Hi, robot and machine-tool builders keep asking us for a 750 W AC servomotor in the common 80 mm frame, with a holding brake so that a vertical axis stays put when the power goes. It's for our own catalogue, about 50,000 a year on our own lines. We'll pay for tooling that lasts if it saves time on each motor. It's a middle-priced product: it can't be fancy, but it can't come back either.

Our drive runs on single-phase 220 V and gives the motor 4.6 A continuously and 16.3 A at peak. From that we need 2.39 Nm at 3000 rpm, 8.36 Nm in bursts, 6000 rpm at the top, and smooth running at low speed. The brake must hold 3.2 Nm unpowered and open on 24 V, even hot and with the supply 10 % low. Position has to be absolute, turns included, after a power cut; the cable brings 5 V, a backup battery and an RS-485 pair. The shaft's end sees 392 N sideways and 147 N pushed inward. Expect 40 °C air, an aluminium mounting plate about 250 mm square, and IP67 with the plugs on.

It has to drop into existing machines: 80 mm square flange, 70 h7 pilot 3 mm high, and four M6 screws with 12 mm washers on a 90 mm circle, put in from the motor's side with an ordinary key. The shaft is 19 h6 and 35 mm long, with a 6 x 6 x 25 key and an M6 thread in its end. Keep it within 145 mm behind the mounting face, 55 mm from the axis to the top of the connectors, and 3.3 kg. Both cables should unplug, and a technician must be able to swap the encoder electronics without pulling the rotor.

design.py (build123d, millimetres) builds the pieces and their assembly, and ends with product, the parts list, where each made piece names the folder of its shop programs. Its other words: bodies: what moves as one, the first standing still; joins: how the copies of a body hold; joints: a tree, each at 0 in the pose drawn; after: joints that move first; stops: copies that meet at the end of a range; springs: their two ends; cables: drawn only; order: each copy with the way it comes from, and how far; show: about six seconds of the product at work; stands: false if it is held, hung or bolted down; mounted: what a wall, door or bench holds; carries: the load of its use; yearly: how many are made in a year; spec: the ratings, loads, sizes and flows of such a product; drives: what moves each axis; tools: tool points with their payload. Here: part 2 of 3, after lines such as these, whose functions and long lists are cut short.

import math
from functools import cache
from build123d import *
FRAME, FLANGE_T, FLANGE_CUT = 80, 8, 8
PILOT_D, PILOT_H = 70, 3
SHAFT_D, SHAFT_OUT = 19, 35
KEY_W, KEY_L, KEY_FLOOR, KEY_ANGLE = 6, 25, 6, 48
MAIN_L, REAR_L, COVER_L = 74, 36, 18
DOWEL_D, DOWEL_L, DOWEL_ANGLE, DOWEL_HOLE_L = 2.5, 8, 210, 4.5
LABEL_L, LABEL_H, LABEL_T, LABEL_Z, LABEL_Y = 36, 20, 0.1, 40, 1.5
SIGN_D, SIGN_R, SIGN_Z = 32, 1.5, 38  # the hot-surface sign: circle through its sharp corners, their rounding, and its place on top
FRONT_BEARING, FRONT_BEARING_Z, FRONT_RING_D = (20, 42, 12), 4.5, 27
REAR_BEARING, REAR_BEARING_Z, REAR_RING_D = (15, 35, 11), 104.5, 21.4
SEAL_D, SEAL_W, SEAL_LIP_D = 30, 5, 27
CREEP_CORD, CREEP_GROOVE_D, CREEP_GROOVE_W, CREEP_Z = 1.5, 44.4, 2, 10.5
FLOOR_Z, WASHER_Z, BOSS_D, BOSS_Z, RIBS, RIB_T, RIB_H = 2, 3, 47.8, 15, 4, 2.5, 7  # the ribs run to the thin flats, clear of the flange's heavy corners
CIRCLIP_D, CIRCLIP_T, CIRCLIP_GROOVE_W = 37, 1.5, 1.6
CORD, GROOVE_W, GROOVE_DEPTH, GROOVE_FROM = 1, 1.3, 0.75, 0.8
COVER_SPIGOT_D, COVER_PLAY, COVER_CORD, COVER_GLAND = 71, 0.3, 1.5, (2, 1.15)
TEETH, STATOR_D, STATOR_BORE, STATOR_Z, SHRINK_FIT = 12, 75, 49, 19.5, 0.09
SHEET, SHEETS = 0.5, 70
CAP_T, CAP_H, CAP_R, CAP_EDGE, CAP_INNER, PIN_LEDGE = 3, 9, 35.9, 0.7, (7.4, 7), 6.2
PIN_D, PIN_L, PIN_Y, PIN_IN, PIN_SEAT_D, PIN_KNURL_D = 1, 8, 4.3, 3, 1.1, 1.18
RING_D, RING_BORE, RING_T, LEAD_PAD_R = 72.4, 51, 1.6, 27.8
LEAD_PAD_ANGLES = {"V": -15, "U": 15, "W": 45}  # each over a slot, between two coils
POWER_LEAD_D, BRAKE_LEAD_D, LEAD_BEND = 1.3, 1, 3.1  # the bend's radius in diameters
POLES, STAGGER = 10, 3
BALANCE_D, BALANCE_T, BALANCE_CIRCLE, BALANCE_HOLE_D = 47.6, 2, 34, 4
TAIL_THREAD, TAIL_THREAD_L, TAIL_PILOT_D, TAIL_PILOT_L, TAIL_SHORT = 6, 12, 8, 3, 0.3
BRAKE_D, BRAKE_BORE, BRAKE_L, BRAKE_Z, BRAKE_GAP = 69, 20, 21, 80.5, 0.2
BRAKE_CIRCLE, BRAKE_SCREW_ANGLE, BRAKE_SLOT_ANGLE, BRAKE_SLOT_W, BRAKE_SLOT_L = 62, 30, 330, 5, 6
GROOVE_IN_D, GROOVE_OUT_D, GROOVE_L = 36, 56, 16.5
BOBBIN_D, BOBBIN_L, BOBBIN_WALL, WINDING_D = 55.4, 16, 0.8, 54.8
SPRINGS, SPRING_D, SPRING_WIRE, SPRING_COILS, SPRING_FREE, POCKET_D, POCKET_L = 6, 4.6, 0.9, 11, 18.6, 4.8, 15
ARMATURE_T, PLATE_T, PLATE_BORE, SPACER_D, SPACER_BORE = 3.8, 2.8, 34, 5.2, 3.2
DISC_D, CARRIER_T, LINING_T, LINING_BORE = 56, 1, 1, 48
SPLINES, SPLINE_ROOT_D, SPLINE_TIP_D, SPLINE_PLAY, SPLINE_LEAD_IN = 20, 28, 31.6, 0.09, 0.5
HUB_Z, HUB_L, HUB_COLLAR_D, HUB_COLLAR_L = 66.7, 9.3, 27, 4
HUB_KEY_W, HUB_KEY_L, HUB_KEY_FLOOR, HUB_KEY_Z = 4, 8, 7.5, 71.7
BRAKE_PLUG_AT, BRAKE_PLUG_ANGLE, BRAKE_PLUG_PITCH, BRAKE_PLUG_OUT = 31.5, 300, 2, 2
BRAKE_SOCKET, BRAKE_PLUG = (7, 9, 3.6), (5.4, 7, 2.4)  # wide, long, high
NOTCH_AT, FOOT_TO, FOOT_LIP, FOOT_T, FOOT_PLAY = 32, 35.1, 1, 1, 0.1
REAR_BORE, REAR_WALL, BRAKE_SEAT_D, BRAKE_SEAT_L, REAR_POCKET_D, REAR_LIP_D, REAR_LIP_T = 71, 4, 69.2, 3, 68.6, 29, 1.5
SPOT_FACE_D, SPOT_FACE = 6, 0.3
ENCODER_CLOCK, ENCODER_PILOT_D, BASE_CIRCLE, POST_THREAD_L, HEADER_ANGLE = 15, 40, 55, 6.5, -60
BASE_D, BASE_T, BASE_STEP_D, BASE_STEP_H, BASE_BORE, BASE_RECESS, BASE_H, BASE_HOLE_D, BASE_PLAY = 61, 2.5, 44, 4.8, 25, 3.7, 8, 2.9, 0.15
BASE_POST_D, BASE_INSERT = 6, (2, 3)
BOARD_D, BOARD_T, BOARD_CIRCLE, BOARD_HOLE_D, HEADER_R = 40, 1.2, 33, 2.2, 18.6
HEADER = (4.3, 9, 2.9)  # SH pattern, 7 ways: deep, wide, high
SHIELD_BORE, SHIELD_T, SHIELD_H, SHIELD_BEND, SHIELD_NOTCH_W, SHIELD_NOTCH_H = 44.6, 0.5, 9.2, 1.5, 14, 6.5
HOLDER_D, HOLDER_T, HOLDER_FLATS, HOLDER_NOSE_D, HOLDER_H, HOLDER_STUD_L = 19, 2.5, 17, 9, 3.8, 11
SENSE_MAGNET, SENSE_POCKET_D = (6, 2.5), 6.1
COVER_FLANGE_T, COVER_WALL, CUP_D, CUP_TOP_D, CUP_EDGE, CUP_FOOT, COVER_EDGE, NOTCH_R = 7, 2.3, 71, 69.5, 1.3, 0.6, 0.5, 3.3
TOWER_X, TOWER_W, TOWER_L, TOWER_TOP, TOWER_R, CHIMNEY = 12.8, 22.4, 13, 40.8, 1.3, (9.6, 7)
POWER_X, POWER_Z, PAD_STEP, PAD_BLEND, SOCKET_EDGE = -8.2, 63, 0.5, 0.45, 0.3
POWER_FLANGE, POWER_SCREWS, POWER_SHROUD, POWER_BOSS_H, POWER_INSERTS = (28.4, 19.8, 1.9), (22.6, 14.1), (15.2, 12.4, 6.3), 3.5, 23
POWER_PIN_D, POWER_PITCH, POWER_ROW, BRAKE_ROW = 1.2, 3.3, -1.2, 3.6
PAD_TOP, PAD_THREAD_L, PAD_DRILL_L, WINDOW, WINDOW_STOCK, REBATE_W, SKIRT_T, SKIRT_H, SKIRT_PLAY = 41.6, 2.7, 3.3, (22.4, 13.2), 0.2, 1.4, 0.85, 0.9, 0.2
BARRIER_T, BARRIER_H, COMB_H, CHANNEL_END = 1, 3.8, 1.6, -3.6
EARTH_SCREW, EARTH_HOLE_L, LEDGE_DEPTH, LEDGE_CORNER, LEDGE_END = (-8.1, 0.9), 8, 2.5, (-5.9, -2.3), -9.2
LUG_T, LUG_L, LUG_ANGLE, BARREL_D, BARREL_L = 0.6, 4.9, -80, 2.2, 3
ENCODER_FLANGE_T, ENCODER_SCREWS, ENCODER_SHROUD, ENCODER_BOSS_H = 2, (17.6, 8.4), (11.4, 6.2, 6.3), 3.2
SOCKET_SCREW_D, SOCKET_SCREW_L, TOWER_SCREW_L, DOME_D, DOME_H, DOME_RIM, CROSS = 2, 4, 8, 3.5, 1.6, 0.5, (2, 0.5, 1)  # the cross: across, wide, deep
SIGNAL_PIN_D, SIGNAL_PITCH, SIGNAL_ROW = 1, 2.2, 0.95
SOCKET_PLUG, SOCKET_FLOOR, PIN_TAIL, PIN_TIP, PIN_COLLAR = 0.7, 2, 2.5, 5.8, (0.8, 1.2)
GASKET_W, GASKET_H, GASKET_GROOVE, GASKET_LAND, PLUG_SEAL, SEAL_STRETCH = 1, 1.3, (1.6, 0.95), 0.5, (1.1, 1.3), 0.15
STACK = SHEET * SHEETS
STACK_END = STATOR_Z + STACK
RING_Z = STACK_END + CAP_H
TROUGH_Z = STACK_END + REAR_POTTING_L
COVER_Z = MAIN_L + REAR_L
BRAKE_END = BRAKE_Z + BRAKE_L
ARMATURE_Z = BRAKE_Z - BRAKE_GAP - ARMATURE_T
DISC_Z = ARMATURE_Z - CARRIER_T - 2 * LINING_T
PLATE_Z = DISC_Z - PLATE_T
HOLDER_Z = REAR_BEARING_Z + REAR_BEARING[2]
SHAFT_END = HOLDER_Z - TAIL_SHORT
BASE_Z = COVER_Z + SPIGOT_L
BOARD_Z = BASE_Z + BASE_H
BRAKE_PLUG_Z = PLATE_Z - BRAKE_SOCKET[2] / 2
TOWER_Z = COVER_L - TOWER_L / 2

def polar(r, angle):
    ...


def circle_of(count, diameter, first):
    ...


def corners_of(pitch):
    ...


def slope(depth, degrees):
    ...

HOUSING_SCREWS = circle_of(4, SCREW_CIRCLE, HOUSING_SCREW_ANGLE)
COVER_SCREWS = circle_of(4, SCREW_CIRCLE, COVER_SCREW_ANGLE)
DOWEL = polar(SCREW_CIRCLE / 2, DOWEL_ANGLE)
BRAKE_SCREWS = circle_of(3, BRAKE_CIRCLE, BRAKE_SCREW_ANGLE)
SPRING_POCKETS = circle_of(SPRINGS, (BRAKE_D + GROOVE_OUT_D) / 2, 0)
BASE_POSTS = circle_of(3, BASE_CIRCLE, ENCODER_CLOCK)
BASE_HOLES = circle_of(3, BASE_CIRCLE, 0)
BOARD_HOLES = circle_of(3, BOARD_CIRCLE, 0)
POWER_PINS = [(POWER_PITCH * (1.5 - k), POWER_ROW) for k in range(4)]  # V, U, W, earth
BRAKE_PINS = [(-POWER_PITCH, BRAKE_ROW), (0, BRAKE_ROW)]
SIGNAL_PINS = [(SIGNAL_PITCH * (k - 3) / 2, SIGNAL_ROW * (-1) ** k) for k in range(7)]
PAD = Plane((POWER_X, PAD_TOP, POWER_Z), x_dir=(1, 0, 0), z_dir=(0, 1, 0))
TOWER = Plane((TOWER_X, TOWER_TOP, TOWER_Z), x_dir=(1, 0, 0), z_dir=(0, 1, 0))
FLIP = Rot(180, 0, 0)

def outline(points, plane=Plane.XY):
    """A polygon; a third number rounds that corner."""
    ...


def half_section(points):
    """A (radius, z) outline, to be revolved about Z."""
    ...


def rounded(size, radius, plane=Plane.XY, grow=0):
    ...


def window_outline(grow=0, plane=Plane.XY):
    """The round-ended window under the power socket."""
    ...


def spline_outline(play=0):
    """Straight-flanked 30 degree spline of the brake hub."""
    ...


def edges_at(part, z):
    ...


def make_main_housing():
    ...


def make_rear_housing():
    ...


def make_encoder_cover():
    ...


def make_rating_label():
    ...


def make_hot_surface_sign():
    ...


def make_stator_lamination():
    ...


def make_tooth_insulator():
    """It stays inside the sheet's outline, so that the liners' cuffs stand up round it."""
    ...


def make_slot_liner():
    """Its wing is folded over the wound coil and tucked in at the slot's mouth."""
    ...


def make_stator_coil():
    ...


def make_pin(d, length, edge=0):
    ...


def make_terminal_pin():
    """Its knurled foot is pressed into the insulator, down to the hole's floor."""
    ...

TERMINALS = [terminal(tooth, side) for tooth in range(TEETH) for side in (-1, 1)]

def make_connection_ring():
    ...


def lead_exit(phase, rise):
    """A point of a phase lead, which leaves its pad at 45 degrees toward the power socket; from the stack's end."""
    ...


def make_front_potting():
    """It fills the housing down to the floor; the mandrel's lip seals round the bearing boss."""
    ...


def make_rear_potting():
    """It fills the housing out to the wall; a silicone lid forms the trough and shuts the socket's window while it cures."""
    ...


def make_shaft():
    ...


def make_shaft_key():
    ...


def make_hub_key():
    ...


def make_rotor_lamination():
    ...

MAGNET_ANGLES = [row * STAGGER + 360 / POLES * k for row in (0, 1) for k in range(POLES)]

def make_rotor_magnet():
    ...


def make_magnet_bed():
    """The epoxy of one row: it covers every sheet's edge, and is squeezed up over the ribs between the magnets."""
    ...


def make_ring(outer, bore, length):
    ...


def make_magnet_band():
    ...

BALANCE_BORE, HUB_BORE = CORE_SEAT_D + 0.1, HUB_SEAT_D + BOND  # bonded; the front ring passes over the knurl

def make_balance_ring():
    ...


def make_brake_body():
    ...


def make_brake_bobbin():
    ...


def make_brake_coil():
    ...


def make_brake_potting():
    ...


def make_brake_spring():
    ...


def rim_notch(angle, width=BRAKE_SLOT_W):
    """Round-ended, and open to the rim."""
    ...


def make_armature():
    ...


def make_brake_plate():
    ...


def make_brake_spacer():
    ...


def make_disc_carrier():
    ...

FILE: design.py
def make_brake_lining():
    return make_ring(DISC_D, LINING_BORE, LINING_T)


def hub_bore_outline(d):
    with BuildSketch() as sketch:
        Circle(d / 2)
        Rectangle(HUB_KEY_FLOOR + HUB_KEY_W + 0.3, HUB_KEY_W + 0.04, align=(Align.MIN, Align.CENTER))
    return sketch.sketch


def make_brake_hub():
    with BuildPart() as hub:
        extrude(Plane.XY.offset(HUB_COLLAR_L) * spline_outline(), HUB_L - HUB_COLLAR_L)
        Cylinder(HUB_COLLAR_D / 2, HUB_COLLAR_L, align=(Align.CENTER, Align.CENTER, Align.MIN))
        extrude(hub_bore_outline(HUB_BORE), HUB_L, mode=Mode.SUBTRACT)
        edge = SPLINE_TIP_D / 2 - SPLINE_LEAD_IN
        revolve(half_section([(edge, HUB_L), (edge + 1, HUB_L - 1), (edge + 1, HUB_L)]), Axis.Z, mode=Mode.SUBTRACT)
    return hub.part


def make_brake_socket():
    """About the motor's axis, with the plate's face at z = 0."""
    neck = PLATE_T + FOOT_PLAY
    with BuildPart() as socket:
        extrude(rim_notch(0, BRAKE_SLOT_W - FOOT_PLAY), neck)
        extrude(Plane.XY.offset(neck) * rim_notch(0, BRAKE_SLOT_W + 2 * FOOT_LIP), FOOT_T)
        Cylinder(FOOT_TO, 4 * neck, mode=Mode.INTERSECT)
        with Locations((BRAKE_PLUG_AT, 0)):
            Box(*BRAKE_SOCKET, align=(Align.CENTER, Align.CENTER, Align.MAX))
        add(make_brake_plug(), mode=Mode.SUBTRACT)
    return socket.part


def make_brake_plug():
    with BuildPart() as plug, Locations((BRAKE_PLUG_AT, -BRAKE_SOCKET[1] / 2 - BRAKE_PLUG_OUT, -BRAKE_SOCKET[2] / 2)):
        Box(*BRAKE_PLUG, align=(Align.CENTER, Align.MIN, Align.CENTER))
    return plug.part


# ---------------------------------------------------------------- encoder
HOLDER_PILOT_L, HOLDER_NECK_D, HOLDER_NECK_L = 2.5, 4.6, 2
HOLDER_STUD = [(TAIL_THREAD / 2 - 0.7, -HOLDER_STUD_L), (TAIL_THREAD / 2, 0.7 - HOLDER_STUD_L), (TAIL_THREAD / 2, -HOLDER_PILOT_L), (TAIL_PILOT_D / 2 - 0.32, -HOLDER_PILOT_L),
               (TAIL_PILOT_D / 2 - 0.02, 0.3 - HOLDER_PILOT_L), (TAIL_PILOT_D / 2 - 0.02, 0, 0.2), (HOLDER_D / 2 - 0.3, 0), (HOLDER_D / 2, 0.3)]
HOLDER_NOSE = [(HOLDER_NOSE_D / 2 - 0.3, HOLDER_H), (HOLDER_NOSE_D / 2, HOLDER_H - 0.3), (HOLDER_NOSE_D / 2, HOLDER_T, 0.2), (HOLDER_D / 2 - 0.3, HOLDER_T), (HOLDER_D / 2, HOLDER_T - 0.3)]


def make_magnet_holder():
    neck = -HOLDER_PILOT_L - HOLDER_NECK_L
    with BuildPart() as holder:
        revolve(half_section([(0, -HOLDER_STUD_L), *HOLDER_STUD, *HOLDER_NOSE[::-1], (0, HOLDER_H)]), Axis.Z)
        revolve(half_section([(HOLDER_NECK_D / 2, neck), (TAIL_THREAD, neck), (TAIL_THREAD, -HOLDER_PILOT_L), (HOLDER_NECK_D / 2, -HOLDER_PILOT_L)]), Axis.Z, mode=Mode.SUBTRACT)
        with BuildSketch():  # hexagon for a 17 mm socket, ISO 2725
            RegularPolygon(HOLDER_FLATS / 2, 6, major_radius=False)
        extrude(amount=HOLDER_STUD_L, both=True, mode=Mode.INTERSECT)
        with Locations((0, 0, HOLDER_H)):
            Hole(SENSE_POCKET_D / 2, SENSE_MAGNET[1])
    return holder.part


def make_encoder_base():
    seat, (screw, length) = (ENCODER_PILOT_D + BASE_PLAY) / 2, BASE_INSERT
    with BuildPart() as base:
        revolve(half_section([(BASE_BORE / 2, BASE_RECESS), (seat - 0.02, BASE_RECESS, 0.3), (seat + 0.02, 0.5), (seat + 0.5, 0), (BASE_D / 2, 0),
                              (BASE_D / 2 - 0.05, BASE_T), (BASE_STEP_D / 2, BASE_T, 0.8), (BASE_STEP_D / 2 - 0.1, BASE_STEP_H, 0.5), (BASE_BORE / 2 + 0.05, BASE_STEP_H)]), Axis.Z)
        with BuildSketch(Plane.XY.offset(BASE_STEP_H)), Locations(*BOARD_HOLES):
            Circle(BASE_POST_D / 2)
        extrude(amount=BASE_H - BASE_STEP_H, taper=2)
        with Locations(*[(*at, BASE_H) for at in BOARD_HOLES]):
            Hole(screw / 2 + 0.5, length + 0.3)
        with Locations(*BASE_HOLES):
            Hole(BASE_HOLE_D / 2)
    return base.part


def make_encoder_board():
    with BuildPart() as board:
        with BuildSketch():
            Circle(BOARD_D / 2)
            with Locations(*BOARD_HOLES):
                Circle(BOARD_HOLE_D / 2, mode=Mode.SUBTRACT)
        extrude(amount=BOARD_T)
    return board.part


def shield_face(offset, rim):
    """The shield's inner (0) or outer (its thickness) face, from the axis to the rim."""
    wall = SHIELD_BORE / 2 + offset
    top = SHIELD_H - SHIELD_T + offset
    return [(0, top), (wall, top, SHIELD_BEND + 0.5 + offset), (wall, offset, SHIELD_BEND + SHIELD_T - offset), (rim, offset)]


SHIELD_HOLES = circle_of(3, BASE_CIRCLE, -HEADER_ANGLE)


def make_encoder_shield():
    with BuildPart() as shield:
        revolve(half_section(shield_face(0, BASE_D / 2) + shield_face(SHIELD_T, BASE_D / 2)[::-1]), Axis.Z)
        with Locations(*SHIELD_HOLES):
            Hole(BASE_HOLE_D / 2)
        with BuildSketch(Plane.YZ.offset(SHIELD_BORE / 2 - 2)):  # the plug goes in and out through this notch
            RectangleRounded(SHIELD_NOTCH_W, 2 * SHIELD_NOTCH_H, 2)
        extrude(amount=BASE_D / 2, mode=Mode.SUBTRACT)
    return shield.part


def make_encoder_header():
    deep, wide, high = HEADER
    with BuildPart() as header:
        Box(deep, wide, high, align=(Align.MAX, Align.CENTER, Align.MIN))
        with Locations((0, 0, high / 2)):
            Box(3, wide - 1, high - 1, align=(Align.MAX, Align.CENTER, Align.CENTER), mode=Mode.SUBTRACT)
    return header.part


def make_encoder_plug():
    wide, high = HEADER[1:]
    with BuildPart() as plug:
        with Locations((0, 0, high / 2)):
            Box(3, wide - 1, high - 1, align=(Align.MAX, Align.CENTER, Align.CENTER))
            Box(2, wide, high - 0.2, align=(Align.MIN, Align.CENTER, Align.CENTER))
    return plug.part


# ---------------------------------------------------------------- sockets
def chimney_outline(grow):
    """So far outside the middle of the encoder gasket."""
    return rounded(CHIMNEY, 1.2, grow=GASKET_LAND + GASKET_GROOVE[0] / 2 + grow)


def gasket_groove():
    with BuildPart() as groove:
        extrude(chimney_outline(GASKET_GROOVE[0] / 2), GASKET_GROOVE[1], taper=2)
        extrude(chimney_outline(-GASKET_GROOVE[0] / 2), GASKET_GROOVE[1], taper=-2, mode=Mode.SUBTRACT)
    return groove.part


def make_gasket(outer, inner):
    with BuildPart() as gasket:
        extrude(outer, GASKET_H)
        extrude(inner, GASKET_H, mode=Mode.SUBTRACT)
        fillet(gasket.edges().filter_by(Plane.XY), 0.35)
    return gasket.part


def make_power_gasket():
    return make_gasket(window_outline((REBATE_W + GASKET_W) / 2), window_outline((REBATE_W - GASKET_W) / 2))


def make_encoder_gasket():
    return make_gasket(chimney_outline(GASKET_W / 2), chimney_outline(-GASKET_W / 2))


def skirt_room():
    with BuildPart() as room:
        extrude(rounded(POWER_FLANGE, 2.5, Plane.XY.offset(-SKIRT_H), -SKIRT_T), SKIRT_H, taper=2)
    return room.part


def comb_outline(teeth):
    """A wall between the two rows of pins, with a tooth between each two phases and, if there are four, outside them too."""
    middle, first = (POWER_ROW + BRAKE_ROW) / 2, POWER_PINS[-1][0] + POWER_PITCH / 2
    with BuildSketch() as comb:
        with Locations((first + (teeth - 1) * POWER_PITCH / 2, middle)):
            Rectangle((teeth - 1) * POWER_PITCH + BARRIER_T, BARRIER_T)
            with GridLocations(POWER_PITCH, 0, teeth, 1):
                Rectangle(BARRIER_T, middle - CHANNEL_END, align=(Align.CENTER, Align.MAX))
    return comb.face()


def make_power_socket():
    thick, top = POWER_FLANGE[2], POWER_SHROUD[2]
    inserts = [(side * POWER_INSERTS / 2, 0) for side in (-1, 1)]
    with BuildPart() as socket:
        extrude(rounded(POWER_FLANGE, 2.5, Plane.XY.offset(-SKIRT_H)), thick + SKIRT_H, taper=1)
        add(skirt_room(), mode=Mode.SUBTRACT)
        extrude(rounded(POWER_SHROUD, 1.6, Plane.XY.offset(thick)), top - thick, taper=1)
        fillet(edges_at(socket, thick), SOCKET_EDGE)
        with BuildSketch(Plane.XY.offset(thick - SOCKET_EDGE)), Locations(*inserts):
            RectangleRounded(4.8, 4.8, 0.6)
        extrude(amount=POWER_BOSS_H - thick + SOCKET_EDGE, taper=1)
        with BuildSketch(Plane.XY.offset(top)):  # the plug's room, keyed by a rib
            add(rounded(POWER_SHROUD, 1.6, grow=-1.05))
            with Locations((POWER_PITCH, POWER_SHROUD[1] / 2 - 1)):
                RectangleRounded(1.2, 3, 0.4, mode=Mode.SUBTRACT)
        extrude(amount=SOCKET_FLOOR - top, taper=0.6, mode=Mode.SUBTRACT)
        fillet(socket.faces().sort_by(Axis.Z)[-1].outer_wire().edges(), SOCKET_EDGE)
        extrude(-window_outline(-0.15), SOCKET_PLUG, taper=5)  # a rim that keeps the gasket in its rebate
        extrude(-window_outline(-1.05), SOCKET_PLUG, taper=-5, mode=Mode.SUBTRACT)
        extrude(-comb_outline(len(POWER_PINS)), BARRIER_H, taper=1)
        extrude(Pos(0, 0, SOCKET_FLOOR) * comb_outline(len(POWER_PINS) - 1), COMB_H, taper=2)
        with Locations(*corners_of(POWER_SCREWS)):
            Hole(1.15)
        with Locations(*[(*at, POWER_BOSS_H) for at in inserts]):
            Hole(1.5, 2.6)
        add(contacts(POWER_PIN_D, POWER_PINS) + contacts(SIGNAL_PIN_D, BRAKE_PINS), mode=Mode.SUBTRACT)
    return socket.part


def make_encoder_socket():
    thick, top = ENCODER_FLANGE_T, ENCODER_SHROUD[2]
    inserts = [(side * ENCODER_SCREWS[0] / 2, 0) for side in (-1, 1)]
    with BuildPart() as socket:
        extrude(rounded((TOWER_W, TOWER_L), TOWER_R), thick, taper=1)
        with BuildSketch(Plane.XY.offset(thick)):  # ledge for the plug seal, and bosses for the inserts
            add(rounded(ENCODER_SHROUD, 1.8, grow=0.2))
            RectangleRounded(TOWER_W - 0.2, 4.3, 0.6)
        extrude(amount=ENCODER_BOSS_H - thick, taper=1)
        extrude(rounded(ENCODER_SHROUD, 1.8, Plane.XY.offset(ENCODER_BOSS_H)), top - ENCODER_BOSS_H, taper=0.6)
        extrude(-rounded(CHIMNEY, 1.2, grow=-0.15), SOCKET_PLUG, taper=5)
        with BuildSketch(Plane.XY.offset(top)):  # the plug's room, keyed by two cut corners
            wide, deep = ENCODER_SHROUD[0] / 2 - 0.9, ENCODER_SHROUD[1] / 2 - 0.9
            add(outline([(wide, deep, 0.9), (-wide, deep, 0.9), (-wide, 1.5 - deep, 0.6), (1.5 - wide, -deep, 0.6), (wide - 1.5, -deep, 0.6), (wide, 1.5 - deep, 0.6)]))
        extrude(amount=SOCKET_FLOOR - top, taper=0.6, mode=Mode.SUBTRACT)
        fillet(edges_at(socket, top), SOCKET_EDGE)
        add(gasket_groove(), mode=Mode.SUBTRACT)
        with Locations(*corners_of(ENCODER_SCREWS)):
            Hole(1.1)
        with Locations(*[(*at, ENCODER_BOSS_H) for at in inserts]):
            Hole(1.3, 2.2)
        add(contacts(SIGNAL_PIN_D, SIGNAL_PINS), mode=Mode.SUBTRACT)
    return socket.part


def make_plug_seal():
    wide, high = PLUG_SEAL
    with BuildPart() as seal:
        extrude(rounded(ENCODER_SHROUD, 1.8, grow=wide - SEAL_STRETCH), high)
        extrude(rounded(ENCODER_SHROUD, 1.8, grow=-SEAL_STRETCH), high, mode=Mode.SUBTRACT)
        fillet(seal.edges().filter_by(Plane.XY), 0.45)
    return seal.part


def contact_profile(d):
    """Solder tail (below the socket's seat, z = 0), the collar that anchors it in the socket's floor, and pin."""
    r, (low, high) = d / 2, PIN_COLLAR
    return [(0, -PIN_TAIL), (r, -PIN_TAIL), (r, low), (r + 0.2, low), (r + 0.2, high), (r, high), (r, PIN_TIP - 0.4), (r - 0.25, PIN_TIP), (0, PIN_TIP)]


def make_contact(d):
    with BuildPart() as pin:
        revolve(half_section(contact_profile(d)), Axis.Z)
    return pin.part


def contacts(d, places):
    """The pins as they stand in a socket, which is moulded round them."""
    return [Pos(*place) * make_contact(d) for place in places]


def make_power_pin():
    return make_contact(POWER_PIN_D)


def make_signal_pin():
    return make_contact(SIGNAL_PIN_D)


# ---------------------------------------------------------------- standard parts
def make_cap_screw(length, d=3, head_d=5.5, key=2.5):
    with BuildPart() as screw:
        revolve(half_section([(0, -length), (d / 2 - 0.35, -length), (d / 2, 0.35 - length), (d / 2, 0), (head_d / 2, 0), (head_d / 2, d - 0.3), (head_d / 2 - 0.25, d), (0, d)]), Axis.Z)
        with BuildSketch(Plane.XY.offset(d)):
            RegularPolygon(key / 2, 6, major_radius=False)
        extrude(amount=-0.55 * d, mode=Mode.SUBTRACT)
    return screw.part


def make_button_screw(length, d=3, head_d=5.7, head_h=1.65, key=2):
    with BuildPart() as screw:
        with BuildSketch(Plane.XZ):
            with BuildLine():
                Polyline((key * 0.6, head_h), (0, head_h), (0, -length), (d / 2 - 0.35, -length), (d / 2, 0.35 - length), (d / 2, 0), (head_d / 2, 0), (head_d / 2, 0.25))
                RadiusArc((head_d / 2, 0.25), (key * 0.6, head_h), -3.3)
            make_face()
        revolve(axis=Axis.Z)
        with BuildSketch(Plane.XY.offset(head_h)):
            RegularPolygon(key / 2, 6, major_radius=False)
        extrude(amount=-0.65 * head_h, mode=Mode.SUBTRACT)
    return screw.part


def make_pan_screw(d, length, head_d, head_h):
    point = 0.12 * d
    with BuildPart() as screw:
        revolve(half_section([(0, -length), (d / 2 - point, -length), (d / 2, point - length), (d / 2, 0), (head_d / 2, 0),
                              (head_d / 2, head_h, head_h / 2), (0, head_h)]), Axis.Z)
        with BuildSketch(Plane.XY.offset(head_h)):
            Rectangle(head_d / 2, d / 4)
            Rectangle(d / 4, head_d / 2)
        extrude(amount=-0.55 * head_h, mode=Mode.SUBTRACT)
    return screw.part


def make_dome_screw(length, point):
    """The sockets' screws: a small round head with a size 0 cross recess."""
    r, rim, (across, wide, deep) = SOCKET_SCREW_D / 2, DOME_D / 2, CROSS
    with BuildPart(mode=Mode.PRIVATE) as recess:
        with BuildSketch(Plane.XY.offset(DOME_H)):
            Rectangle(DOME_D, wide)
            Rectangle(wide, DOME_D)
        extrude(amount=-deep)
        with Locations((0, 0, DOME_H)):
            Cone(wide, across / 2, deep, align=(Align.CENTER, Align.CENTER, Align.MAX), mode=Mode.INTERSECT)
    with BuildPart() as screw:
        with BuildSketch(Plane.XZ):
            with BuildLine():
                Polyline((0, DOME_H), (0, -length), (max(r - point, 0.2), -length), (r, point - length), (r, 0), (rim, 0), (rim, DOME_RIM))
                EllipticalCenterArc((0, DOME_RIM), rim, DOME_H - DOME_RIM)
            make_face()
        revolve(axis=Axis.Z)
        add(recess.part, mode=Mode.SUBTRACT)
    return screw.part


def make_insert(d, length):
    with BuildPart() as insert:
        Cylinder(d / 2 + 0.5, length, align=(Align.CENTER, Align.CENTER, Align.MAX))
        Hole(d / 2)
    return insert.part


def make_outer_ring(bearing, ring_d):
    with BuildPart() as ring:
        add(make_ring(bearing[1], ring_d + 0.6, bearing[2]))
        chamfer(ring.edges().filter_by(GeomType.CIRCLE).group_by(SortBy.RADIUS)[-1], 0.3)
    return ring.part


def make_o_ring(bore, cord=CORD):
    with BuildPart() as ring:
        Torus((bore + cord) / 2, cord / 2)
    return ring.part


def make_shaft_seal():
    outer, lip = SEAL_D / 2, FRONT_BEARING[0] / 2
    with BuildPart() as seal:
        revolve(half_section([(outer, 0, 0.4), (outer, SEAL_W - 0.5), (outer - 0.4, SEAL_W), (outer - 1.2, SEAL_W), (outer - 1.2, 2), (lip + 1.6, 2), (lip + 1.9, 4.2), (lip + 0.7, 4.2),
                              (lip - 0.15, 3.3), (lip + 0.7, 1.4), (lip, 0.3), (lip + 0.4, 0), (lip + 1.2, 0.2), (lip + 1.6, 1.2, 0.4), (lip + 3, 1.2, 0.4), (lip + 3.3, 0, 0.3)]), Axis.Z)
    return seal.part


def make_wave_washer(outer=41.2, bore=33.2, thick=0.4, waves=3, preload=0.2):
    rise = (FRONT_BEARING_Z - WASHER_Z + preload - thick) / 2
    with BuildPart() as washer:
        with BuildLine(mode=Mode.PRIVATE):
            rims = [Spline(*[(*polar(d / 2, a), rise * (1 + math.cos(math.radians(waves * a))) - preload / 2) for a in range(0, 360, 15)], periodic=True) for d in (bore, outer)]
        add(Solid.extrude(Face.make_surface_from_curves(*rims), (0, 0, thick)))
    return washer.part


def make_circlip():
    with BuildPart() as clip:
        with BuildSketch():
            Circle(CIRCLIP_D / 2)
            with Locations((0.7, 0)):
                Circle(CIRCLIP_D / 2 - 2.7, mode=Mode.SUBTRACT)
            with Locations(*[polar(CIRCLIP_D / 2 - 2.9, a) for a in (-18, 18)]):
                Circle(2.4)
                Circle(1, mode=Mode.SUBTRACT)
            with Locations((CIRCLIP_D / 2, 0)):
                Rectangle(12, 6, mode=Mode.SUBTRACT)
        extrude(amount=CIRCLIP_T)
    return clip.part


def make_sense_magnet():
    return make_pin(*SENSE_MAGNET, 0.15)


def make_earth_lug():
    with BuildPart() as lug:
        with BuildSketch():
            Circle(2.9)
            Rectangle(LUG_L, BARREL_D - 0.2, align=(Align.MIN, Align.CENTER))
            Circle(1.6, mode=Mode.SUBTRACT)
        extrude(amount=LUG_T)
        with Locations((LUG_L, 0, LUG_T)):
            Cylinder(BARREL_D / 2, LUG_T + BARREL_L, align=(Align.CENTER, Align.CENTER, Align.MAX))
    return lug.part


# ---------------------------------------------------------------- assembly
MOTOR = Location(Plane((0, 0, FRAME / 2), x_dir=(-1, 0, 0), z_dir=(0, 1, 0)))


def at(z, angle=0, point=(0, 0)):
    return MOTOR * Rot(0, 0, angle) * Pos(*point, z)


def on_pad(z=0, point=(0, 0)):
    return MOTOR * PAD.location * Pos(*point, z)


def on_tower(z=0, point=(0, 0)):
    return at(COVER_Z) * TOWER.location * Pos(*point, z)


def world(x, y, z):
    """A point of the motor frame in the product's frame."""
    return [round(v, 3) for v in (-x, z, FRAME / 2 + y)]


if __name__ == "__main__":
    tooth_angles = [360 / TEETH * k for k in range(TEETH)]
    stack_middle = STATOR_Z + STACK / 2
    stator_lamination, rotor_lamination, rotor_magnet, magnet_bed = make_stator_lamination(), make_rotor_lamination(), make_rotor_magnet(), make_magnet_bed()
    insulator, liner, coil, terminal_pin = make_tooth_insulator(), make_slot_liner(), make_stator_coil(), make_terminal_pin()
    balance_ring, spring, spacer, lining = make_balance_ring(), make_brake_spring(), make_brake_spacer(), make_brake_lining()
    power_pin, signal_pin = make_power_pin(), make_signal_pin()
    housing_screw, cover_screw, brake_screw = (make_cap_screw(length) for length in (45, 12, 10))
    plate_screw, base_screw, board_screw = make_button_screw(16), make_pan_screw(2.5, 8, 5, 2.1), make_pan_screw(2, 4, 4, 1.6)
    socket_screw, tower_screw = make_dome_screw(SOCKET_SCREW_L, 0.25), make_dome_screw(TOWER_SCREW_L, 1.6)
    power_insert, encoder_insert, base_insert = make_insert(2, 2.5), make_insert(1.6, 2), make_insert(*BASE_INSERT)
    header_place = at(BOARD_Z, ENCODER_CLOCK + HEADER_ANGLE, (HEADER_R, 0)) * FLIP
    rotor_places = [at(STATOR_Z + SHEET * (k + 1)) * FLIP for k in range(SHEETS // 2)] + [at(STATOR_Z + SHEET * k, STAGGER) for k in range(SHEETS // 2, SHEETS)]
    assembly = Compound(children=[
        at(0) * make_main_housing(),  # Main housing-1
        at(MAIN_L) * make_rear_housing(),  # Rear housing-1
        at(COVER_Z) * make_encoder_cover(),  # Encoder cover-1
        at(LABEL_Z, 0, (-FRAME / 2, LABEL_Y)) * Rot(0, -90, 0) * make_rating_label(),  # Rating label-1
        at(SIGN_Z, 0, (0, FRAME / 2)) * Rot(-90, 0, 0) * make_hot_surface_sign(),  # Hot-surface sign-1
        *[at(COVER_Z, 0, p) * housing_screw for p in HOUSING_SCREWS],  # Housing screw
        *[at(COVER_Z + COVER_FLANGE_T, 0, p) * cover_screw for p in COVER_SCREWS],  # Cover screw
        at(MAIN_L - DOWEL_L / 2, 0, DOWEL) * make_pin(DOWEL_D, DOWEL_L, 0.25),  # Dowel-1
        at(MAIN_L - GROOVE_FROM - GROOVE_W / 2) * make_o_ring(STATOR_D - 2 * CORD),  # Housing O-ring-1
        at(COVER_Z + COVER_GLAND[1] / 2) * make_o_ring(COVER_SPIGOT_D, COVER_CORD),  # Cover O-ring-1
        at(CREEP_Z) * make_o_ring(FRONT_BEARING[1] - 0.5, CREEP_CORD),  # Bearing O-ring-1
        at(-PILOT_H) * make_shaft_seal(),  # Shaft seal-1
        at(WASHER_Z) * make_wave_washer(),  # Wave washer-1
        at(FRONT_BEARING_Z) * make_outer_ring(FRONT_BEARING, FRONT_RING_D),  # Front bearing outer-1
        at(FRONT_BEARING_Z) * make_ring(FRONT_RING_D, FRONT_BEARING[0], FRONT_BEARING[2]),  # Front bearing inner-1
        at(REAR_BEARING_Z) * make_outer_ring(REAR_BEARING, REAR_RING_D),  # Rear bearing outer-1
        at(REAR_BEARING_Z) * make_ring(REAR_RING_D, REAR_BEARING[0], REAR_BEARING[2]),  # Rear bearing inner-1
        at(REAR_BEARING_Z - CIRCLIP_T) * make_circlip(),  # Circlip-1
        *[at(STATOR_Z + SHEET * k, a) * stator_lamination for a in tooth_angles for k in range(SHEETS)],  # Stator lamination
        *[place * insulator for a in tooth_angles for place in (at(STATOR_Z, a) * FLIP, at(STACK_END, a))],  # Tooth insulator
        *[place * liner for a in tooth_angles for place in (at(stack_middle, a) * FLIP, at(stack_middle, a))],  # Slot liner
        *[at(stack_middle, a) * coil for a in tooth_angles],  # Stator coil
        *[at(STACK_END + PIN_LEDGE - PIN_IN, 0, p) * terminal_pin for p in TERMINALS],  # Terminal pin
        at(RING_Z) * make_connection_ring(),  # Connection ring-1
        at(STATOR_Z) * FLIP * make_front_potting(),  # Front potting-1
        at(STACK_END) * make_rear_potting(),  # Rear potting-1
        at(0, KEY_ANGLE) * make_shaft(),  # Shaft-1
        at(-SHAFT_OUT, KEY_ANGLE, (KEY_FLOOR, 0)) * make_shaft_key(),  # Shaft key-1
        *[place * rotor_lamination for place in rotor_places],  # Rotor lamination
        *[at(STATOR_Z + row * STACK / 2, row * STAGGER) * magnet_bed for row in (0, 1)],  # Magnet bed
        *[at(STATOR_Z + k // POLES * STACK / 2, a) * rotor_magnet for k, a in enumerate(MAGNET_ANGLES)],  # Rotor magnet
        at(STATOR_Z) * make_magnet_band(),  # Magnet band-1
        *[place * balance_ring for place in (at(STATOR_Z - BALANCE_T), at(STACK_END, STAGGER))],  # Balance ring
        at(HUB_KEY_Z, KEY_ANGLE, (HUB_KEY_FLOOR, 0)) * make_hub_key(),  # Hub key-1
        at(HUB_Z, KEY_ANGLE) * make_brake_hub(),  # Brake hub-1
        at(DISC_Z + LINING_T, KEY_ANGLE) * make_disc_carrier(),  # Disc carrier-1
        *[at(z) * lining for z in (DISC_Z, ARMATURE_Z - LINING_T)],  # Brake lining
        at(BRAKE_Z) * make_brake_body(),  # Brake body-1
        at(BRAKE_Z + GROOVE_L - BOBBIN_L) * make_brake_bobbin(),  # Brake bobbin-1
        at(BRAKE_Z + GROOVE_L - BOBBIN_L) * make_brake_coil(),  # Brake coil-1
        at(BRAKE_Z) * make_brake_potting(),  # Brake potting-1

        *[at(BRAKE_Z - BRAKE_GAP, 0, p) * spring for p in SPRING_POCKETS],  # Brake spring
        at(ARMATURE_Z) * make_armature(),  # Armature-1
        *[at(DISC_Z, 0, p) * spacer for p in BRAKE_SCREWS],  # Brake spacer
        at(PLATE_Z) * make_brake_plate(),  # Brake plate-1
        *[at(PLATE_Z, 0, p) * FLIP * plate_screw for p in BRAKE_SCREWS],  # Plate screw
        *[at(BRAKE_END + REAR_WALL - SPOT_FACE, 0, p) * brake_screw for p in BRAKE_SCREWS],  # Brake screw
        at(PLATE_Z, BRAKE_PLUG_ANGLE) * make_brake_socket(),  # Brake socket-1
        at(PLATE_Z, BRAKE_PLUG_ANGLE) * make_brake_plug(),  # Brake plug-1
        on_pad(-LEDGE_DEPTH, EARTH_SCREW) * Rot(0, 0, LUG_ANGLE) * make_earth_lug(),  # Earth lug-1
        on_pad(LUG_T - LEDGE_DEPTH, EARTH_SCREW) * make_button_screw(5),  # Earth screw-1
        at(HOLDER_Z) * make_magnet_holder(),  # Magnet holder-1
        at(HOLDER_Z + HOLDER_H - SENSE_MAGNET[1]) * make_sense_magnet(),  # Encoder magnet-1
        at(BASE_Z, ENCODER_CLOCK) * make_encoder_base(),  # Encoder base-1
        *[at(BOARD_Z, ENCODER_CLOCK, p) * base_insert for p in BOARD_HOLES],  # Base insert
        at(BOARD_Z + BOARD_T, ENCODER_CLOCK) * FLIP * make_encoder_board(),  # Encoder board-1
        header_place * make_encoder_header(),  # Encoder header-1
        header_place * make_encoder_plug(),  # Encoder plug-1
        *[at(BOARD_Z + BOARD_T, ENCODER_CLOCK, p) * board_screw for p in BOARD_HOLES],  # Board screw
        at(BASE_Z + BASE_T, ENCODER_CLOCK + HEADER_ANGLE) * make_encoder_shield(),  # Encoder shield-1
        *[at(BASE_Z + BASE_T + SHIELD_T, 0, p) * base_screw for p in BASE_POSTS],  # Base screw
        on_pad() * make_power_socket(),  # Power socket-1
        on_pad(-GASKET_GROOVE[1]) * make_power_gasket(),  # Power gasket-1
        *[on_pad(0, p) * power_pin for p in POWER_PINS],  # Power pin
        *[on_pad(0, p) * signal_pin for p in BRAKE_PINS],  # Signal pin
        *[on_pad(POWER_BOSS_H, (side * POWER_INSERTS / 2, 0)) * power_insert for side in (-1, 1)],  # Power insert
        *[on_pad(POWER_FLANGE[2], p) * socket_screw for p in corners_of(POWER_SCREWS)],  # Socket screw
        on_tower() * make_encoder_socket(),  # Encoder socket-1
        on_tower(GASKET_GROOVE[1] - GASKET_H) * make_encoder_gasket(),  # Encoder gasket-1
        on_tower(ENCODER_BOSS_H) * make_plug_seal(),  # Plug seal-1
        *[on_tower(0, p) * signal_pin for p in SIGNAL_PINS],  # Signal pin
        *[on_tower(ENCODER_BOSS_H, (side * ENCODER_SCREWS[0] / 2, 0)) * encoder_insert for side in (-1, 1)],  # Encoder insert
        *[on_tower(ENCODER_FLANGE_T, p) * tower_screw for p in corners_of(ENCODER_SCREWS)],  # Tower screw
    ])


def copies(piece, count, first=1):
    return [f"{piece}-{k}" for k in range(first, first + count)]


def made(material, finish, **more):
    return {"material": material, "finish": finish, **more}


def bought(name, material, finish, **more):
    return {"bought": name, "material": material, "finish": finish, **more}


def thread(male, d, pitch, start, end):
    return {"male": male, "d": d, "pitch": pitch, "from": start, "to": end}


def put(what, way, travel):
    return {"put": what if isinstance(what, list) else [what], "from": way, "travel": travel}


FRONT, REAR, UP = [0, -1, 0], [0, 1, 0], [0, 0, 1]
PAINT = "#3f4d5e paint"

pieces = {
    "Main housing": made("aluminium A380", PAINT),
    "Rear housing": made("aluminium A380", PAINT),
    "Encoder cover": made("PBT-GF30", "#3f4d5e plastic"),
    "Rating label": made("PET", "#364150 plastic"),
    "Shaft": made("steel C45", "steel", threads=[thread(False, TAIL_THREAD, 1, [0, 0, SHAFT_END - TAIL_PILOT_L], [0, 0, SHAFT_END - TAIL_THREAD_L])]),
    "Stator lamination": made("electrical steel M400-50A", "steel"),
    "Tooth insulator": made("PPS-GF40", "#d9cfae plastic"),
    "Connection ring": made("FR4", "green plastic"),
    "Rotor lamination": made("electrical steel M400-50A", "steel"),
    "Balance ring": made("brass C260", "brass"),
    "Brake body": made("sintered steel", "blackened steel"),  # soft magnetic iron powder
    "Brake bobbin": made("PBT-GF30", "#2f5fa8 plastic"),
    "Brake spring": made("spring steel", "steel"),
    "Armature": made("mild steel S235", "zinc steel"),
    "Brake plate": made("mild steel S235", "zinc steel"),
    "Brake spacer": made("cold-heading steel C10C", "blackened steel"),
    "Disc carrier": made("stainless steel 430", "stainless steel"),
    "Brake lining": made("bakelite", "#54382a plastic"),  # a resin-bonded holding-brake compound with a static friction of 0.4 at least
    "Brake hub": made("sintered steel", "steel"),
    "Magnet holder": made("brass C360", "brass", threads=[thread(True, TAIL_THREAD, 1, [0, 0, -HOLDER_PILOT_L - HOLDER_NECK_L], [0, 0, -HOLDER_STUD_L])]),
    "Encoder base": made("PPS-GF40", "#d9cfae plastic"),
    "Encoder board": made("FR4", "green plastic"),
    "Encoder shield": made("steel DC01", "zinc steel"),
    "Power socket": made("PBT-GF30 V0", "black plastic"),
    "Encoder socket": made("PBT-GF30 V0", "black plastic"),
    "Power pin": made("brass C260", "gold"),
    "Signal pin": made("brass C260", "gold"),
    "Power gasket": made("silicone", "black rubber"),
    "Encoder gasket": made("silicone", "black rubber"),
    "Plug seal": made("silicone", "#2fbf71 plastic"),
}
for name, piece in pieces.items():
    piece["folder"] = name.lower().replace(" ", "_")
pieces |= {
    # The machine screws come with a locking patch on the thread
    "Housing screw": {"bought": "ISO4762 M3x45", "finish": "blackened steel"},
    "Cover screw": {"bought": "ISO4762 M3x12", "finish": "blackened steel"},
    "Plate screw": {"bought": "ISO7380 M3x16"},
    "Brake screw": {"bought": "ISO4762 M3x10"},
    "Earth screw": {"bought": "ISO7380 M3x5"},
    "Base screw": {"bought": "ISO7045 M2.5x8"},
    "Board screw": {"bought": "ISO7045 M2x4"},
    "Socket screw": bought("cross-recessed round head screw M2 x 4, head 3.5", "steel", "blackened steel", grams=0.15,
                           threads=[thread(True, SOCKET_SCREW_D, 0.4, [0, 0, 0], [0, 0, -SOCKET_SCREW_L])]),
    "Tower screw": bought("cross-recessed round head tapping screw for plastics 2 x 8, head 3.5", "steel", "blackened steel", grams=0.2,
                          threads=[thread(True, SOCKET_SCREW_D, -0.9, [0, 0, 0], [0, 0, -TOWER_SCREW_L])]),
    "Power insert": {"bought": "INSERT M2x2.5"},
    "Encoder insert": {"bought": "INSERT M1.6x2"},
    "Base insert": {"bought": "INSERT M2x3"},
    "Dowel": {"bought": "ISO2338 2.5x8"},
    # FKM, as the housing may reach 112 C
    "Housing O-ring": bought("ORING 73x1", "rubber FKM", "black rubber", grams=0.35),
    "Cover O-ring": bought("ORING 71x1.5", "rubber FKM", "black rubber", grams=0.75),
    "Bearing O-ring": bought("ORING 41.5x1.5", "rubber FKM", "black rubber", grams=0.45),
    # Both bearings are sealed and greased, with C3 clearance; balls and seals are drawn as part of the outer ring
    "Front bearing outer": {"bought": "BEARING 6004"},
    "Front bearing inner": {"bought": "BEARING 6004"},
    "Rear bearing outer": {"bought": "BEARING 6202"},
    "Rear bearing inner": {"bought": "BEARING 6202"},
    "Encoder magnet": {"bought": "MAGNET 6x2.5"},  # magnetised across its diameter
    "Shaft seal": bought("radial shaft seal TC 20 x 30 x 5, FKM", "rubber FKM", "black rubber", grams=3),
    "Wave washer": bought("bearing preload wave washer 41.2 x 33.2 x 0.4, free height 3.2, 100 N at 1.5", "spring steel", "blackened steel", grams=1.5, flexible=True),
    "Circlip": bought("internal circlip DIN 472 35 x 1.5", "spring steel", "blackened steel", grams=3.5, flexible=True),
    "Shaft key": bought("parallel key DIN 6885 6 x 6 x 25, one end round", "steel C45", "steel", grams=6.5),
    "Hub key": bought("parallel key DIN 6885 A 4 x 4 x 8", "steel C45", "steel", grams=0.9),
    "Slot liner": bought("creased slot liner with a phase wing, aramid paper 0.2 mm, class H", "card", "#efe6c8 plastic", grams=0.2),
    "Stator coil": bought("enamelled copper wire 0.75 mm, class F, 43 turns: motor winding 220 V 4.6 A", "copper", "copper", grams=18),
    "Terminal pin": bought("tinned brass press-in solder pin 1 x 8, knurled foot", "brass C260", "tin", grams=0.05),
    "Rotor magnet": bought("arc magnet NdFeB N42SH, nickel plated", "NdFeB", "nickel", grams=5),
    "Magnet bed": bought("toughened epoxy bonding resin, class H", "epoxy resin", "#8a8a80 plastic", grams=0.35),
    "Magnet band": bought("glass-fibre banding tape in epoxy, 0.2 mm", "glass fibre", "#c9c08a plastic", grams=2),
    "Brake coil": bought("enamelled copper wire 0.26 mm, class H, 1430 turns: brake coil 24 V 8.5 W", "copper", "copper", grams=99),
    "Brake potting": bought("epoxy potting resin", "epoxy resin", "#8c2f2f plastic", grams=3),
    "Front potting": bought("filled epoxy potting resin, class F", "epoxy resin", "#2b2b2e plastic", grams=42),
    "Rear potting": bought("filled epoxy potting resin, class F", "epoxy resin", "#2b2b2e plastic", grams=25),
    "Earth lug": bought("right-angle crimp ring terminal M3 with locking teeth", "phosphor bronze", "tin", grams=0.2),
    "Brake socket": bought("keyed wire-to-wire socket with a slide-in panel foot, 2 ways, 2 mm pitch, 3 A, 125 C", "PA6", "white plastic", grams=0.35),
    "Brake plug": bought("keyed wire-to-wire plug, 2 ways, 2 mm pitch, 3 A, 125 C", "PA6", "white plastic", grams=0.15),
    "Encoder header": bought("header, SH pattern, 7 ways, 1 mm pitch, 105 C", "PA6", "white plastic", grams=0.2),
    "Encoder plug": bought("keyed plug, SH pattern, 7 ways, 1 mm pitch, 105 C", "PA6", "white plastic", grams=0.1),
    "Hot-surface sign": bought("self-adhesive hot-surface warning sign ISO 7010 W017, 25 mm, polyester, 150 C", "PET", "#f5c400 plastic", grams=0.05),
}

SEGMENT_SHEETS = [copies("Stator lamination", SHEETS, SHEETS * k + 1) for k in range(TEETH)]
ROTOR_SHEETS, MAGNETS = copies("Rotor lamination", SHEETS), copies("Rotor magnet", 2 * POLES)
ROTOR_PACKS = [ROTOR_SHEETS[:SHEETS // 2], ROTOR_SHEETS[SHEETS // 2:]]
joins = [
    # The sheets interlock in their die
    *[[a, b, "press"] for stack in (*SEGMENT_SHEETS, *ROTOR_PACKS) for a, b in zip(stack, stack[1:])],
    *[[f"Terminal pin-{k + 1}", other, how] for k in range(2 * TEETH)
      for other, how in ((f"Tooth insulator-{k // 2 * 2 + 2}", "press"), (f"Stator coil-{k // 2 + 1}", "solder"), ("Connection ring-1", "solder"))],
    # The housing is shrunk over the closed ring of twelve segments, 0.09 tight; 80 K of warmth takes 0.05 of that. The stator is then potted in it,
    # under vacuum: the resin bonds every coil and both ends of every pack to the bare wall. The shrink fit stands in the sizes, not sheet by sheet here
    *[[resin, piece, "glue"] for resin, end in (("Front potting-1", 0), ("Rear potting-1", -1))
      for piece in ("Main housing-1", *copies("Stator coil", TEETH), *(stack[end] for stack in SEGMENT_SHEETS))],
    *[[f"{piece}-{k + 1}", f"Stator coil-{k // 2 + 1}", "glue"] for piece in ("Tooth insulator", "Slot liner") for k in range(2 * TEETH)],
    *[[sheet, "Shaft-1", "press"] for sheet in ROTOR_SHEETS],
    # Each magnet is bonded over its whole back, and its bed to every sheet of the pack
    *[[f"Magnet bed-{row + 1}", piece, "glue"] for row, sheets in enumerate(ROTOR_PACKS) for piece in sheets + MAGNETS[row * POLES:(row + 1) * POLES]],
    ["Magnet band-1", "Rotor magnet-1", "glue"],  # its resin bonds it to all twenty
    *[[piece, "Shaft-1", "press"] for piece in ("Front bearing inner-1", "Rear bearing inner-1", "Shaft key-1", "Hub key-1")],
    *[[piece, "Shaft-1", "glue"] for piece in ("Balance ring-1", "Balance ring-2", "Brake hub-1")],
    ["Encoder magnet-1", "Magnet holder-1", "glue"],
    ["Magnet holder-1", "Shaft-1", "glue"],  # thread locker: the shaft reverses
    ["Brake coil-1", "Brake bobbin-1", "linked"],
    *[[lining, "Disc carrier-1", "glue"] for lining in copies("Brake lining", 2)],
    *[["Brake potting-1", piece, "glue"] for piece in ("Brake body-1", "Brake bobbin-1", "Brake coil-1")],
    ["Shaft seal-1", "Main housing-1", "press"],
    ["Bearing O-ring-1", "Front bearing outer-1", "press"],  # squeezed 20 %: it keeps the ring from creeping but lets it slide
    ["Dowel-1", "Main housing-1", "press"],
    ["Rating label-1", "Main housing-1", "glue"],
    ["Hot-surface sign-1", "Main housing-1", "glue"],
    ["Encoder header-1", "Encoder board-1", "solder"],
    # Both plugs hold by a friction lock and pull out by hand
    ["Encoder plug-1", "Encoder header-1", "press"],
    ["Brake plug-1", "Brake socket-1", "press"],
    *[["Power socket-1", pin, "overmould"] for pin in copies("Power pin", 4) + copies("Signal pin", 2)],
    *[["Encoder socket-1", pin, "overmould"] for pin in copies("Signal pin", 7, 3)],
    # The inserts are knurled and melted in
    *[[piece, "Power socket-1", "press"] for piece in copies("Power insert", 2)],
    *[[piece, "Encoder socket-1", "press"] for piece in copies("Encoder insert", 2)],
    *[[piece, "Encoder base-1", "press"] for piece in copies("Base insert", 3)],
    ["Plug seal-1", "Encoder socket-1", "press"],  # stretched on
]


def radial(angle):
    """The way outward at that angle of the motor frame."""
    x, y = polar(1, angle)
    return [round(-x, 6), 0, round(y, 6)]


def pack(name, sheets):
    """Stacked by the die, one sheet a stroke: a pack leaves the press as one."""
    return {"group": name, "steps": [{"put": sheets[:1]}, *[put(sheet, REAR, 2) for sheet in sheets[1:]]]}


def segment_steps(k):
    angle = 360 / TEETH * k
    return {"group": f"segment {k + 1}", "steps": [
        pack(f"tooth pack {k + 1}", SEGMENT_SHEETS[k]),
        {"put": [f"@tooth pack {k + 1}"]},
        put(f"Tooth insulator-{2 * k + 1}", FRONT, 5),
        put(f"Tooth insulator-{2 * k + 2}", REAR, 5),
        put(copies("Terminal pin", 2, 2 * k + 1), REAR, 6),
        put(f"Slot liner-{2 * k + 1}", radial(angle - 90), 10),
        put(f"Slot liner-{2 * k + 2}", radial(angle + 90), 10),
        {"put": [f"Stator coil-{k + 1}"], "in_place": "wound"}]}


order = [
    {"put": ["Main housing-1"]},
    put("Dowel-1", REAR, 8),
    *[segment_steps(k) for k in range(TEETH)],
    {"group": "stator", "steps": [
        {"put": ["@segment 1"]},
        *[put(f"@segment {k + 1}", REAR, 56) for k in range(1, TEETH)],
        put("Connection ring-1", REAR, 6)]},  # with its three leads soldered in and trimmed
    put("@stator", REAR, 66),  # held round by a collet, into the housing at 180 C
    {"put": ["Front potting-1"], "in_place": "poured"},
    {"put": ["Rear potting-1"], "in_place": "poured"},
    # The phase and brake leads come up through the window, and are soldered to the socket while it lies beside it
    put("Earth lug-1", UP, 10),
    put("Earth screw-1", UP, 10),
    put("Power gasket-1", UP, 4),
    {"group": "power socket", "steps": [
        {"put": copies("Power pin", 4) + copies("Signal pin", 2)},
        put("Power socket-1", UP, 14),  # moulded round them
        put(copies("Power insert", 2), UP, 6)]},
    put("@power socket", UP, 8),
    put(copies("Socket screw", 4), UP, 10),
    put("Wave washer-1", REAR, 75),
    put("Bearing O-ring-1", REAR, 68),
    *[pack(f"rotor pack {k + 1}", sheets) for k, sheets in enumerate(ROTOR_PACKS)],
    {"group": "rotor", "steps": [
        {"put": ["Shaft-1"]},
        put("Balance ring-1", REAR, 100),
        put("@rotor pack 1", REAR, 98),
        put("@rotor pack 2", REAR, 80),
        *[{"put": [bed], "in_place": "poured"} for bed in copies("Magnet bed", 2)],
        *[put(magnet, radial(angle), 5) for magnet, angle in zip(MAGNETS, MAGNET_ANGLES)],  # laid into the wet epoxy, and magnetised after banding
        put("Balance ring-2", REAR, 63),
        {"put": ["Magnet band-1"], "in_place": "wound"},
        put("Hub key-1", radial(KEY_ANGLE), 8),
        put("Brake hub-1", REAR, 51),
        put(["Front bearing inner-1", "Front bearing outer-1"], FRONT, 54)]},
    {"group": "brake coil", "steps": [{"put": ["Brake bobbin-1"]}, {"put": ["Brake coil-1"], "in_place": "wound"}]},
    {"group": "brake disc", "steps": [{"put": ["Disc carrier-1"]}, put("Brake lining-1", FRONT, 4), put("Brake lining-2", REAR, 4)]},
    {"group": "brake", "steps": [
        {"put": ["Brake body-1"]},
        put("@brake coil", FRONT, 19),
        {"put": ["Brake potting-1"], "in_place": "poured"},
        put(copies("Brake spring", SPRINGS), FRONT, 18),
        put("Armature-1", FRONT, 6),
        put(copies("Brake spacer", 3), FRONT, 10),
        put("@brake disc", FRONT, 8),  # on a centring mandrel, until the springs clamp it
        put("Brake plate-1", FRONT, 6),
        put(copies("Plate screw", 3), FRONT, 18),
        put("Brake socket-1", radial(BRAKE_PLUG_ANGLE), 8)]},
    {"group": "sense magnet", "steps": [{"put": ["Magnet holder-1"]}, put("Encoder magnet-1", REAR, 5)]},
    {"group": "bearing housing", "steps": [
        {"put": ["Rear housing-1"]},
        put(["Rear bearing inner-1", "Rear bearing outer-1"], FRONT, 48),
        put("Circlip-1", FRONT, 37),
        put("Housing O-ring-1", FRONT, 10)]},
    {"group": "rear end", "steps": [
        {"put": ["@rotor"]},  # standing on its drive end
        put("@brake", REAR, 52),  # turned until the disc drops over the hub's teeth
        put("@bearing housing", REAR, 48),  # pressed on by a sleeve that passes the lip and bears on the inner ring
        put(copies("Brake screw", 3), REAR, 14),  # the housing is turned until their holes meet
        put("@sense magnet", REAR, 15),  # tightened to 2 Nm
        put("Brake plug-1", radial(BRAKE_PLUG_ANGLE - 90), 6)]},  # plugged and unplugged with the housings 40 apart; no other lead joins them
    put("@rear end", REAR, 112),
    put(copies("Housing screw", 4), REAR, 48),
    {"group": "encoder base", "steps": [{"put": ["Encoder base-1"]}, put(copies("Base insert", 3), REAR, 5)]},
    put("@encoder base", REAR, 10),
    {"group": "encoder board", "steps": [{"put": ["Encoder board-1"]}, put("Encoder header-1", FRONT, 4)]},
    put("@encoder board", REAR, 8),
    put(copies("Board screw", 3), REAR, 8),
    put("Encoder shield-1", REAR, 12),
    put(copies("Base screw", 3), REAR, 12),
    put("Cover O-ring-1", REAR, 18),
    # The encoder's lead is soldered to its socket on the bench; its plug then drops through the tower
    {"group": "encoder socket", "steps": [
        {"put": copies("Signal pin", 7, 3)},
        put("Encoder socket-1", UP, 10),  # moulded round them
        put(copies("Encoder insert", 2), UP, 6),
        put("Plug seal-1", UP, 6),
        put("Encoder gasket-1", [0, 0, -1], 6)]},
    {"group": "cover", "steps": [{"put": ["Encoder cover-1"]}, put("@encoder socket", UP, 8), put(copies("Tower screw", 4), UP, 10)]},
    put("Encoder plug-1", radial(ENCODER_CLOCK + HEADER_ANGLE), 16),
    put("@cover", REAR, 20),
    put(copies("Cover screw", 4), REAR, 15),
    put("Shaft seal-1", FRONT, 40),
    put("Shaft key-1", radial(KEY_ANGLE), 8),
    put("Rating label-1", [1, 0, 0], 5),
    put("Hot-surface sign-1", UP, 5),
]


def lead(d, colour, corners):
    """A lead along these corners of the motor frame."""
    points = [Vector(*world(*c)) for c in corners]
    ways = [(b - a).normalized() for a, b in zip(points, points[1:])]
    through = [(points[0], ways[0])]
    for corner, before, after in zip(points[1:], ways, ways[1:]):
        run = slope(LEAD_BEND * d, before.get_angle(after) / 2)
        through += [(corner - before * run, before), (corner + after * run, after)] if run > 0.4 else [(corner, (before + after).normalized())]
    through.append((points[-1], ways[-1]))
    return {"d": d, "finish": f"{colour} plastic", "through": [["stator", [round(v, 2) for v in p], [round(v, 3) for v in way]] for p, way in through]}


def under_pad(point, depth):
    return POWER_X + point[0], PAD_TOP - depth, POWER_Z - point[1]


def tail(pin):
    """Where a lead is soldered to a contact of the power socket."""
    return under_pad(pin, PIN_TAIL - 0.5)


def round_trough(r, first, last, z):
    """Corners along the trough behind the stator, from one angle to another."""
    count = math.ceil(abs(last - first) / 10)
    return [(*polar(r, first + (last - first) * k / count), z) for k in range(count + 1)]


# Heights of the leads in the trough: the brake's lie on the resin, the others over them. The phases run clockwise from the window, the brake's leads the other way
BRAKE_LANE_Z, PHASE_LANE_Z, EARTH_LANE_Z = TROUGH_Z + 0.55, TROUGH_Z + 1.55, TROUGH_Z + 1.75
PHASE_LANES = {"V": 31.4, "U": 29.6, "W": LEAD_PAD_R}


def phase_lead(pin, phase, colour):
    """Along its channel, down into the trough, and clockwise to its pad."""
    (x, y, z), r, angle = tail(pin), PHASE_LANES[phase], LEAD_PAD_ANGLES[phase]
    down, pad = (lead_exit(phase, rise) for rise in (PHASE_LANE_Z - RING_Z - RING_T, 0.2))
    return lead(POWER_LEAD_D, colour, [(x, y, z), (x, y, PHASE_LANE_Z), (x, r, PHASE_LANE_Z), *round_trough(r, 82, angle + 24, PHASE_LANE_Z),
                                       (*down[:2], PHASE_LANE_Z), (*pad[:2], STACK_END + pad[2])])


def brake_contact(side, along):
    """A contact of the brake's plug: side -1 is the inner one; along: counter-clockwise from the socket's middle."""
    out, on = polar(BRAKE_PLUG_AT + side * BRAKE_PLUG_PITCH / 2, BRAKE_PLUG_ANGLE), polar(along, BRAKE_PLUG_ANGLE + 90)
    return out[0] + on[0], out[1] + on[1], BRAKE_PLUG_Z


def brake_feed(pin, side):
    """Under the earth pin, away from the phases, and half a turn round the trough: that is the slack to part the housings."""
    r, across, end = BRAKE_PLUG_AT + side * BRAKE_PLUG_PITCH / 2, -4.55 - side * 0.55, -BRAKE_SOCKET[1] / 2 - BRAKE_PLUG_OUT
    x, y, z = under_pad((across, 2.6 - side * 0.7), BARRIER_H + 1)
    return lead(BRAKE_LEAD_D, "blue", [tail(pin), (x, y, z), (x, y, BRAKE_LANE_Z), (x, math.sqrt(r * r - x * x), BRAKE_LANE_Z),
                                       *round_trough(r, 124, BRAKE_PLUG_ANGLE - 22, BRAKE_LANE_Z), brake_contact(side, end - 2), brake_contact(side, end)])


def brake_coil_lead(side):
    """Out of the coil, and forward through the notches of armature and plate."""
    r, z, end = BRAKE_PLUG_AT + side * BRAKE_PLUG_PITCH / 2, BRAKE_Z + 4 + side * 0.6, BRAKE_SOCKET[1] / 2
    return lead(BRAKE_LEAD_D, "blue", [(*polar(WINDING_D / 2, BRAKE_SLOT_ANGLE), z), (*polar(r, BRAKE_SLOT_ANGLE), z), (*polar(r, BRAKE_SLOT_ANGLE), BRAKE_PLUG_Z),
                                       (*polar(r, BRAKE_PLUG_ANGLE + 15), BRAKE_PLUG_Z), brake_contact(side, end)])


def earth_lead():
    """A loop in the trough lets the socket lie beside the window while the lug is screwed down."""
    (x, y, z), reach = tail(POWER_PINS[3]), polar(LUG_L, LUG_ANGLE)
    barrel = under_pad((EARTH_SCREW[0] + reach[0], EARTH_SCREW[1] + reach[1]), LEDGE_DEPTH + BARREL_L)
    loop = [(x, y), (x, 24.5), polar(27.2, 139), polar(36.4, 139), (barrel[0], 31.4)]
    return lead(POWER_LEAD_D, "#a8c020", [(x, y, z), *[(*at, EARTH_LANE_Z) for at in loop], barrel])


def encoder_lead():
    """From the plug a quarter turn round the shield, which gives slack to lift the cover, and up the tower.

    Its seven cores fan out to the contacts at both ends; they are drawn as one bundle
    """
    angle, low, high = ENCODER_CLOCK + HEADER_ANGLE, BOARD_Z - HEADER[2] / 2, COVER_Z + TOWER_Z
    return lead(2.4, "grey", [(*polar(HEADER_R + 2, angle), low), (*polar(30.2, angle), low), (*polar(31.5, -10), low + 0.5), (*polar(30.5, 28), high), (TOWER_X, 26.5, high),
                              (TOWER_X, TOWER_TOP - PIN_TAIL, high)])


# Each solder joint at a socket is covered with silicone, which insulates and relieves it; that and the stripped ends are not drawn
# Rails, all from the drive in its own cabinet:
#   U, V, W   220 V, 4.6 A (16.3 A peak), fused and current-limited in the drive: power socket 2, 1, 3 -> three 0.5 mm2 PTFE leads -> connection ring -> 12 coils in star
#   earth     power socket 4 -> 0.5 mm2 lead -> ring terminal on a bare seat of the main housing -> bare joint faces and four screws -> rear housing
#   brake     24 V, 0.35 A, from a fused supply and a relay with a surge suppressor: power socket A, B -> two 600 V PTFE leads -> plug on the brake plate -> brake coil;
#             without it the springs close the brake
#   encoder   5 V, 0.1 A, battery 3.6 V, RS-485 pair, shield: encoder socket 1 to 7 -> seven-core lead -> plug -> encoder board
cables = [
    *[phase_lead(pin, phase, colour) for pin, phase, colour in zip(POWER_PINS, "VUW", ("black", "white", "red"))],
    earth_lead(),
    *[brake_feed(pin, side) for pin, side in zip(BRAKE_PINS, (1, -1))],
    *[brake_coil_lead(side) for side in (1, -1)],
    encoder_lead(),
]
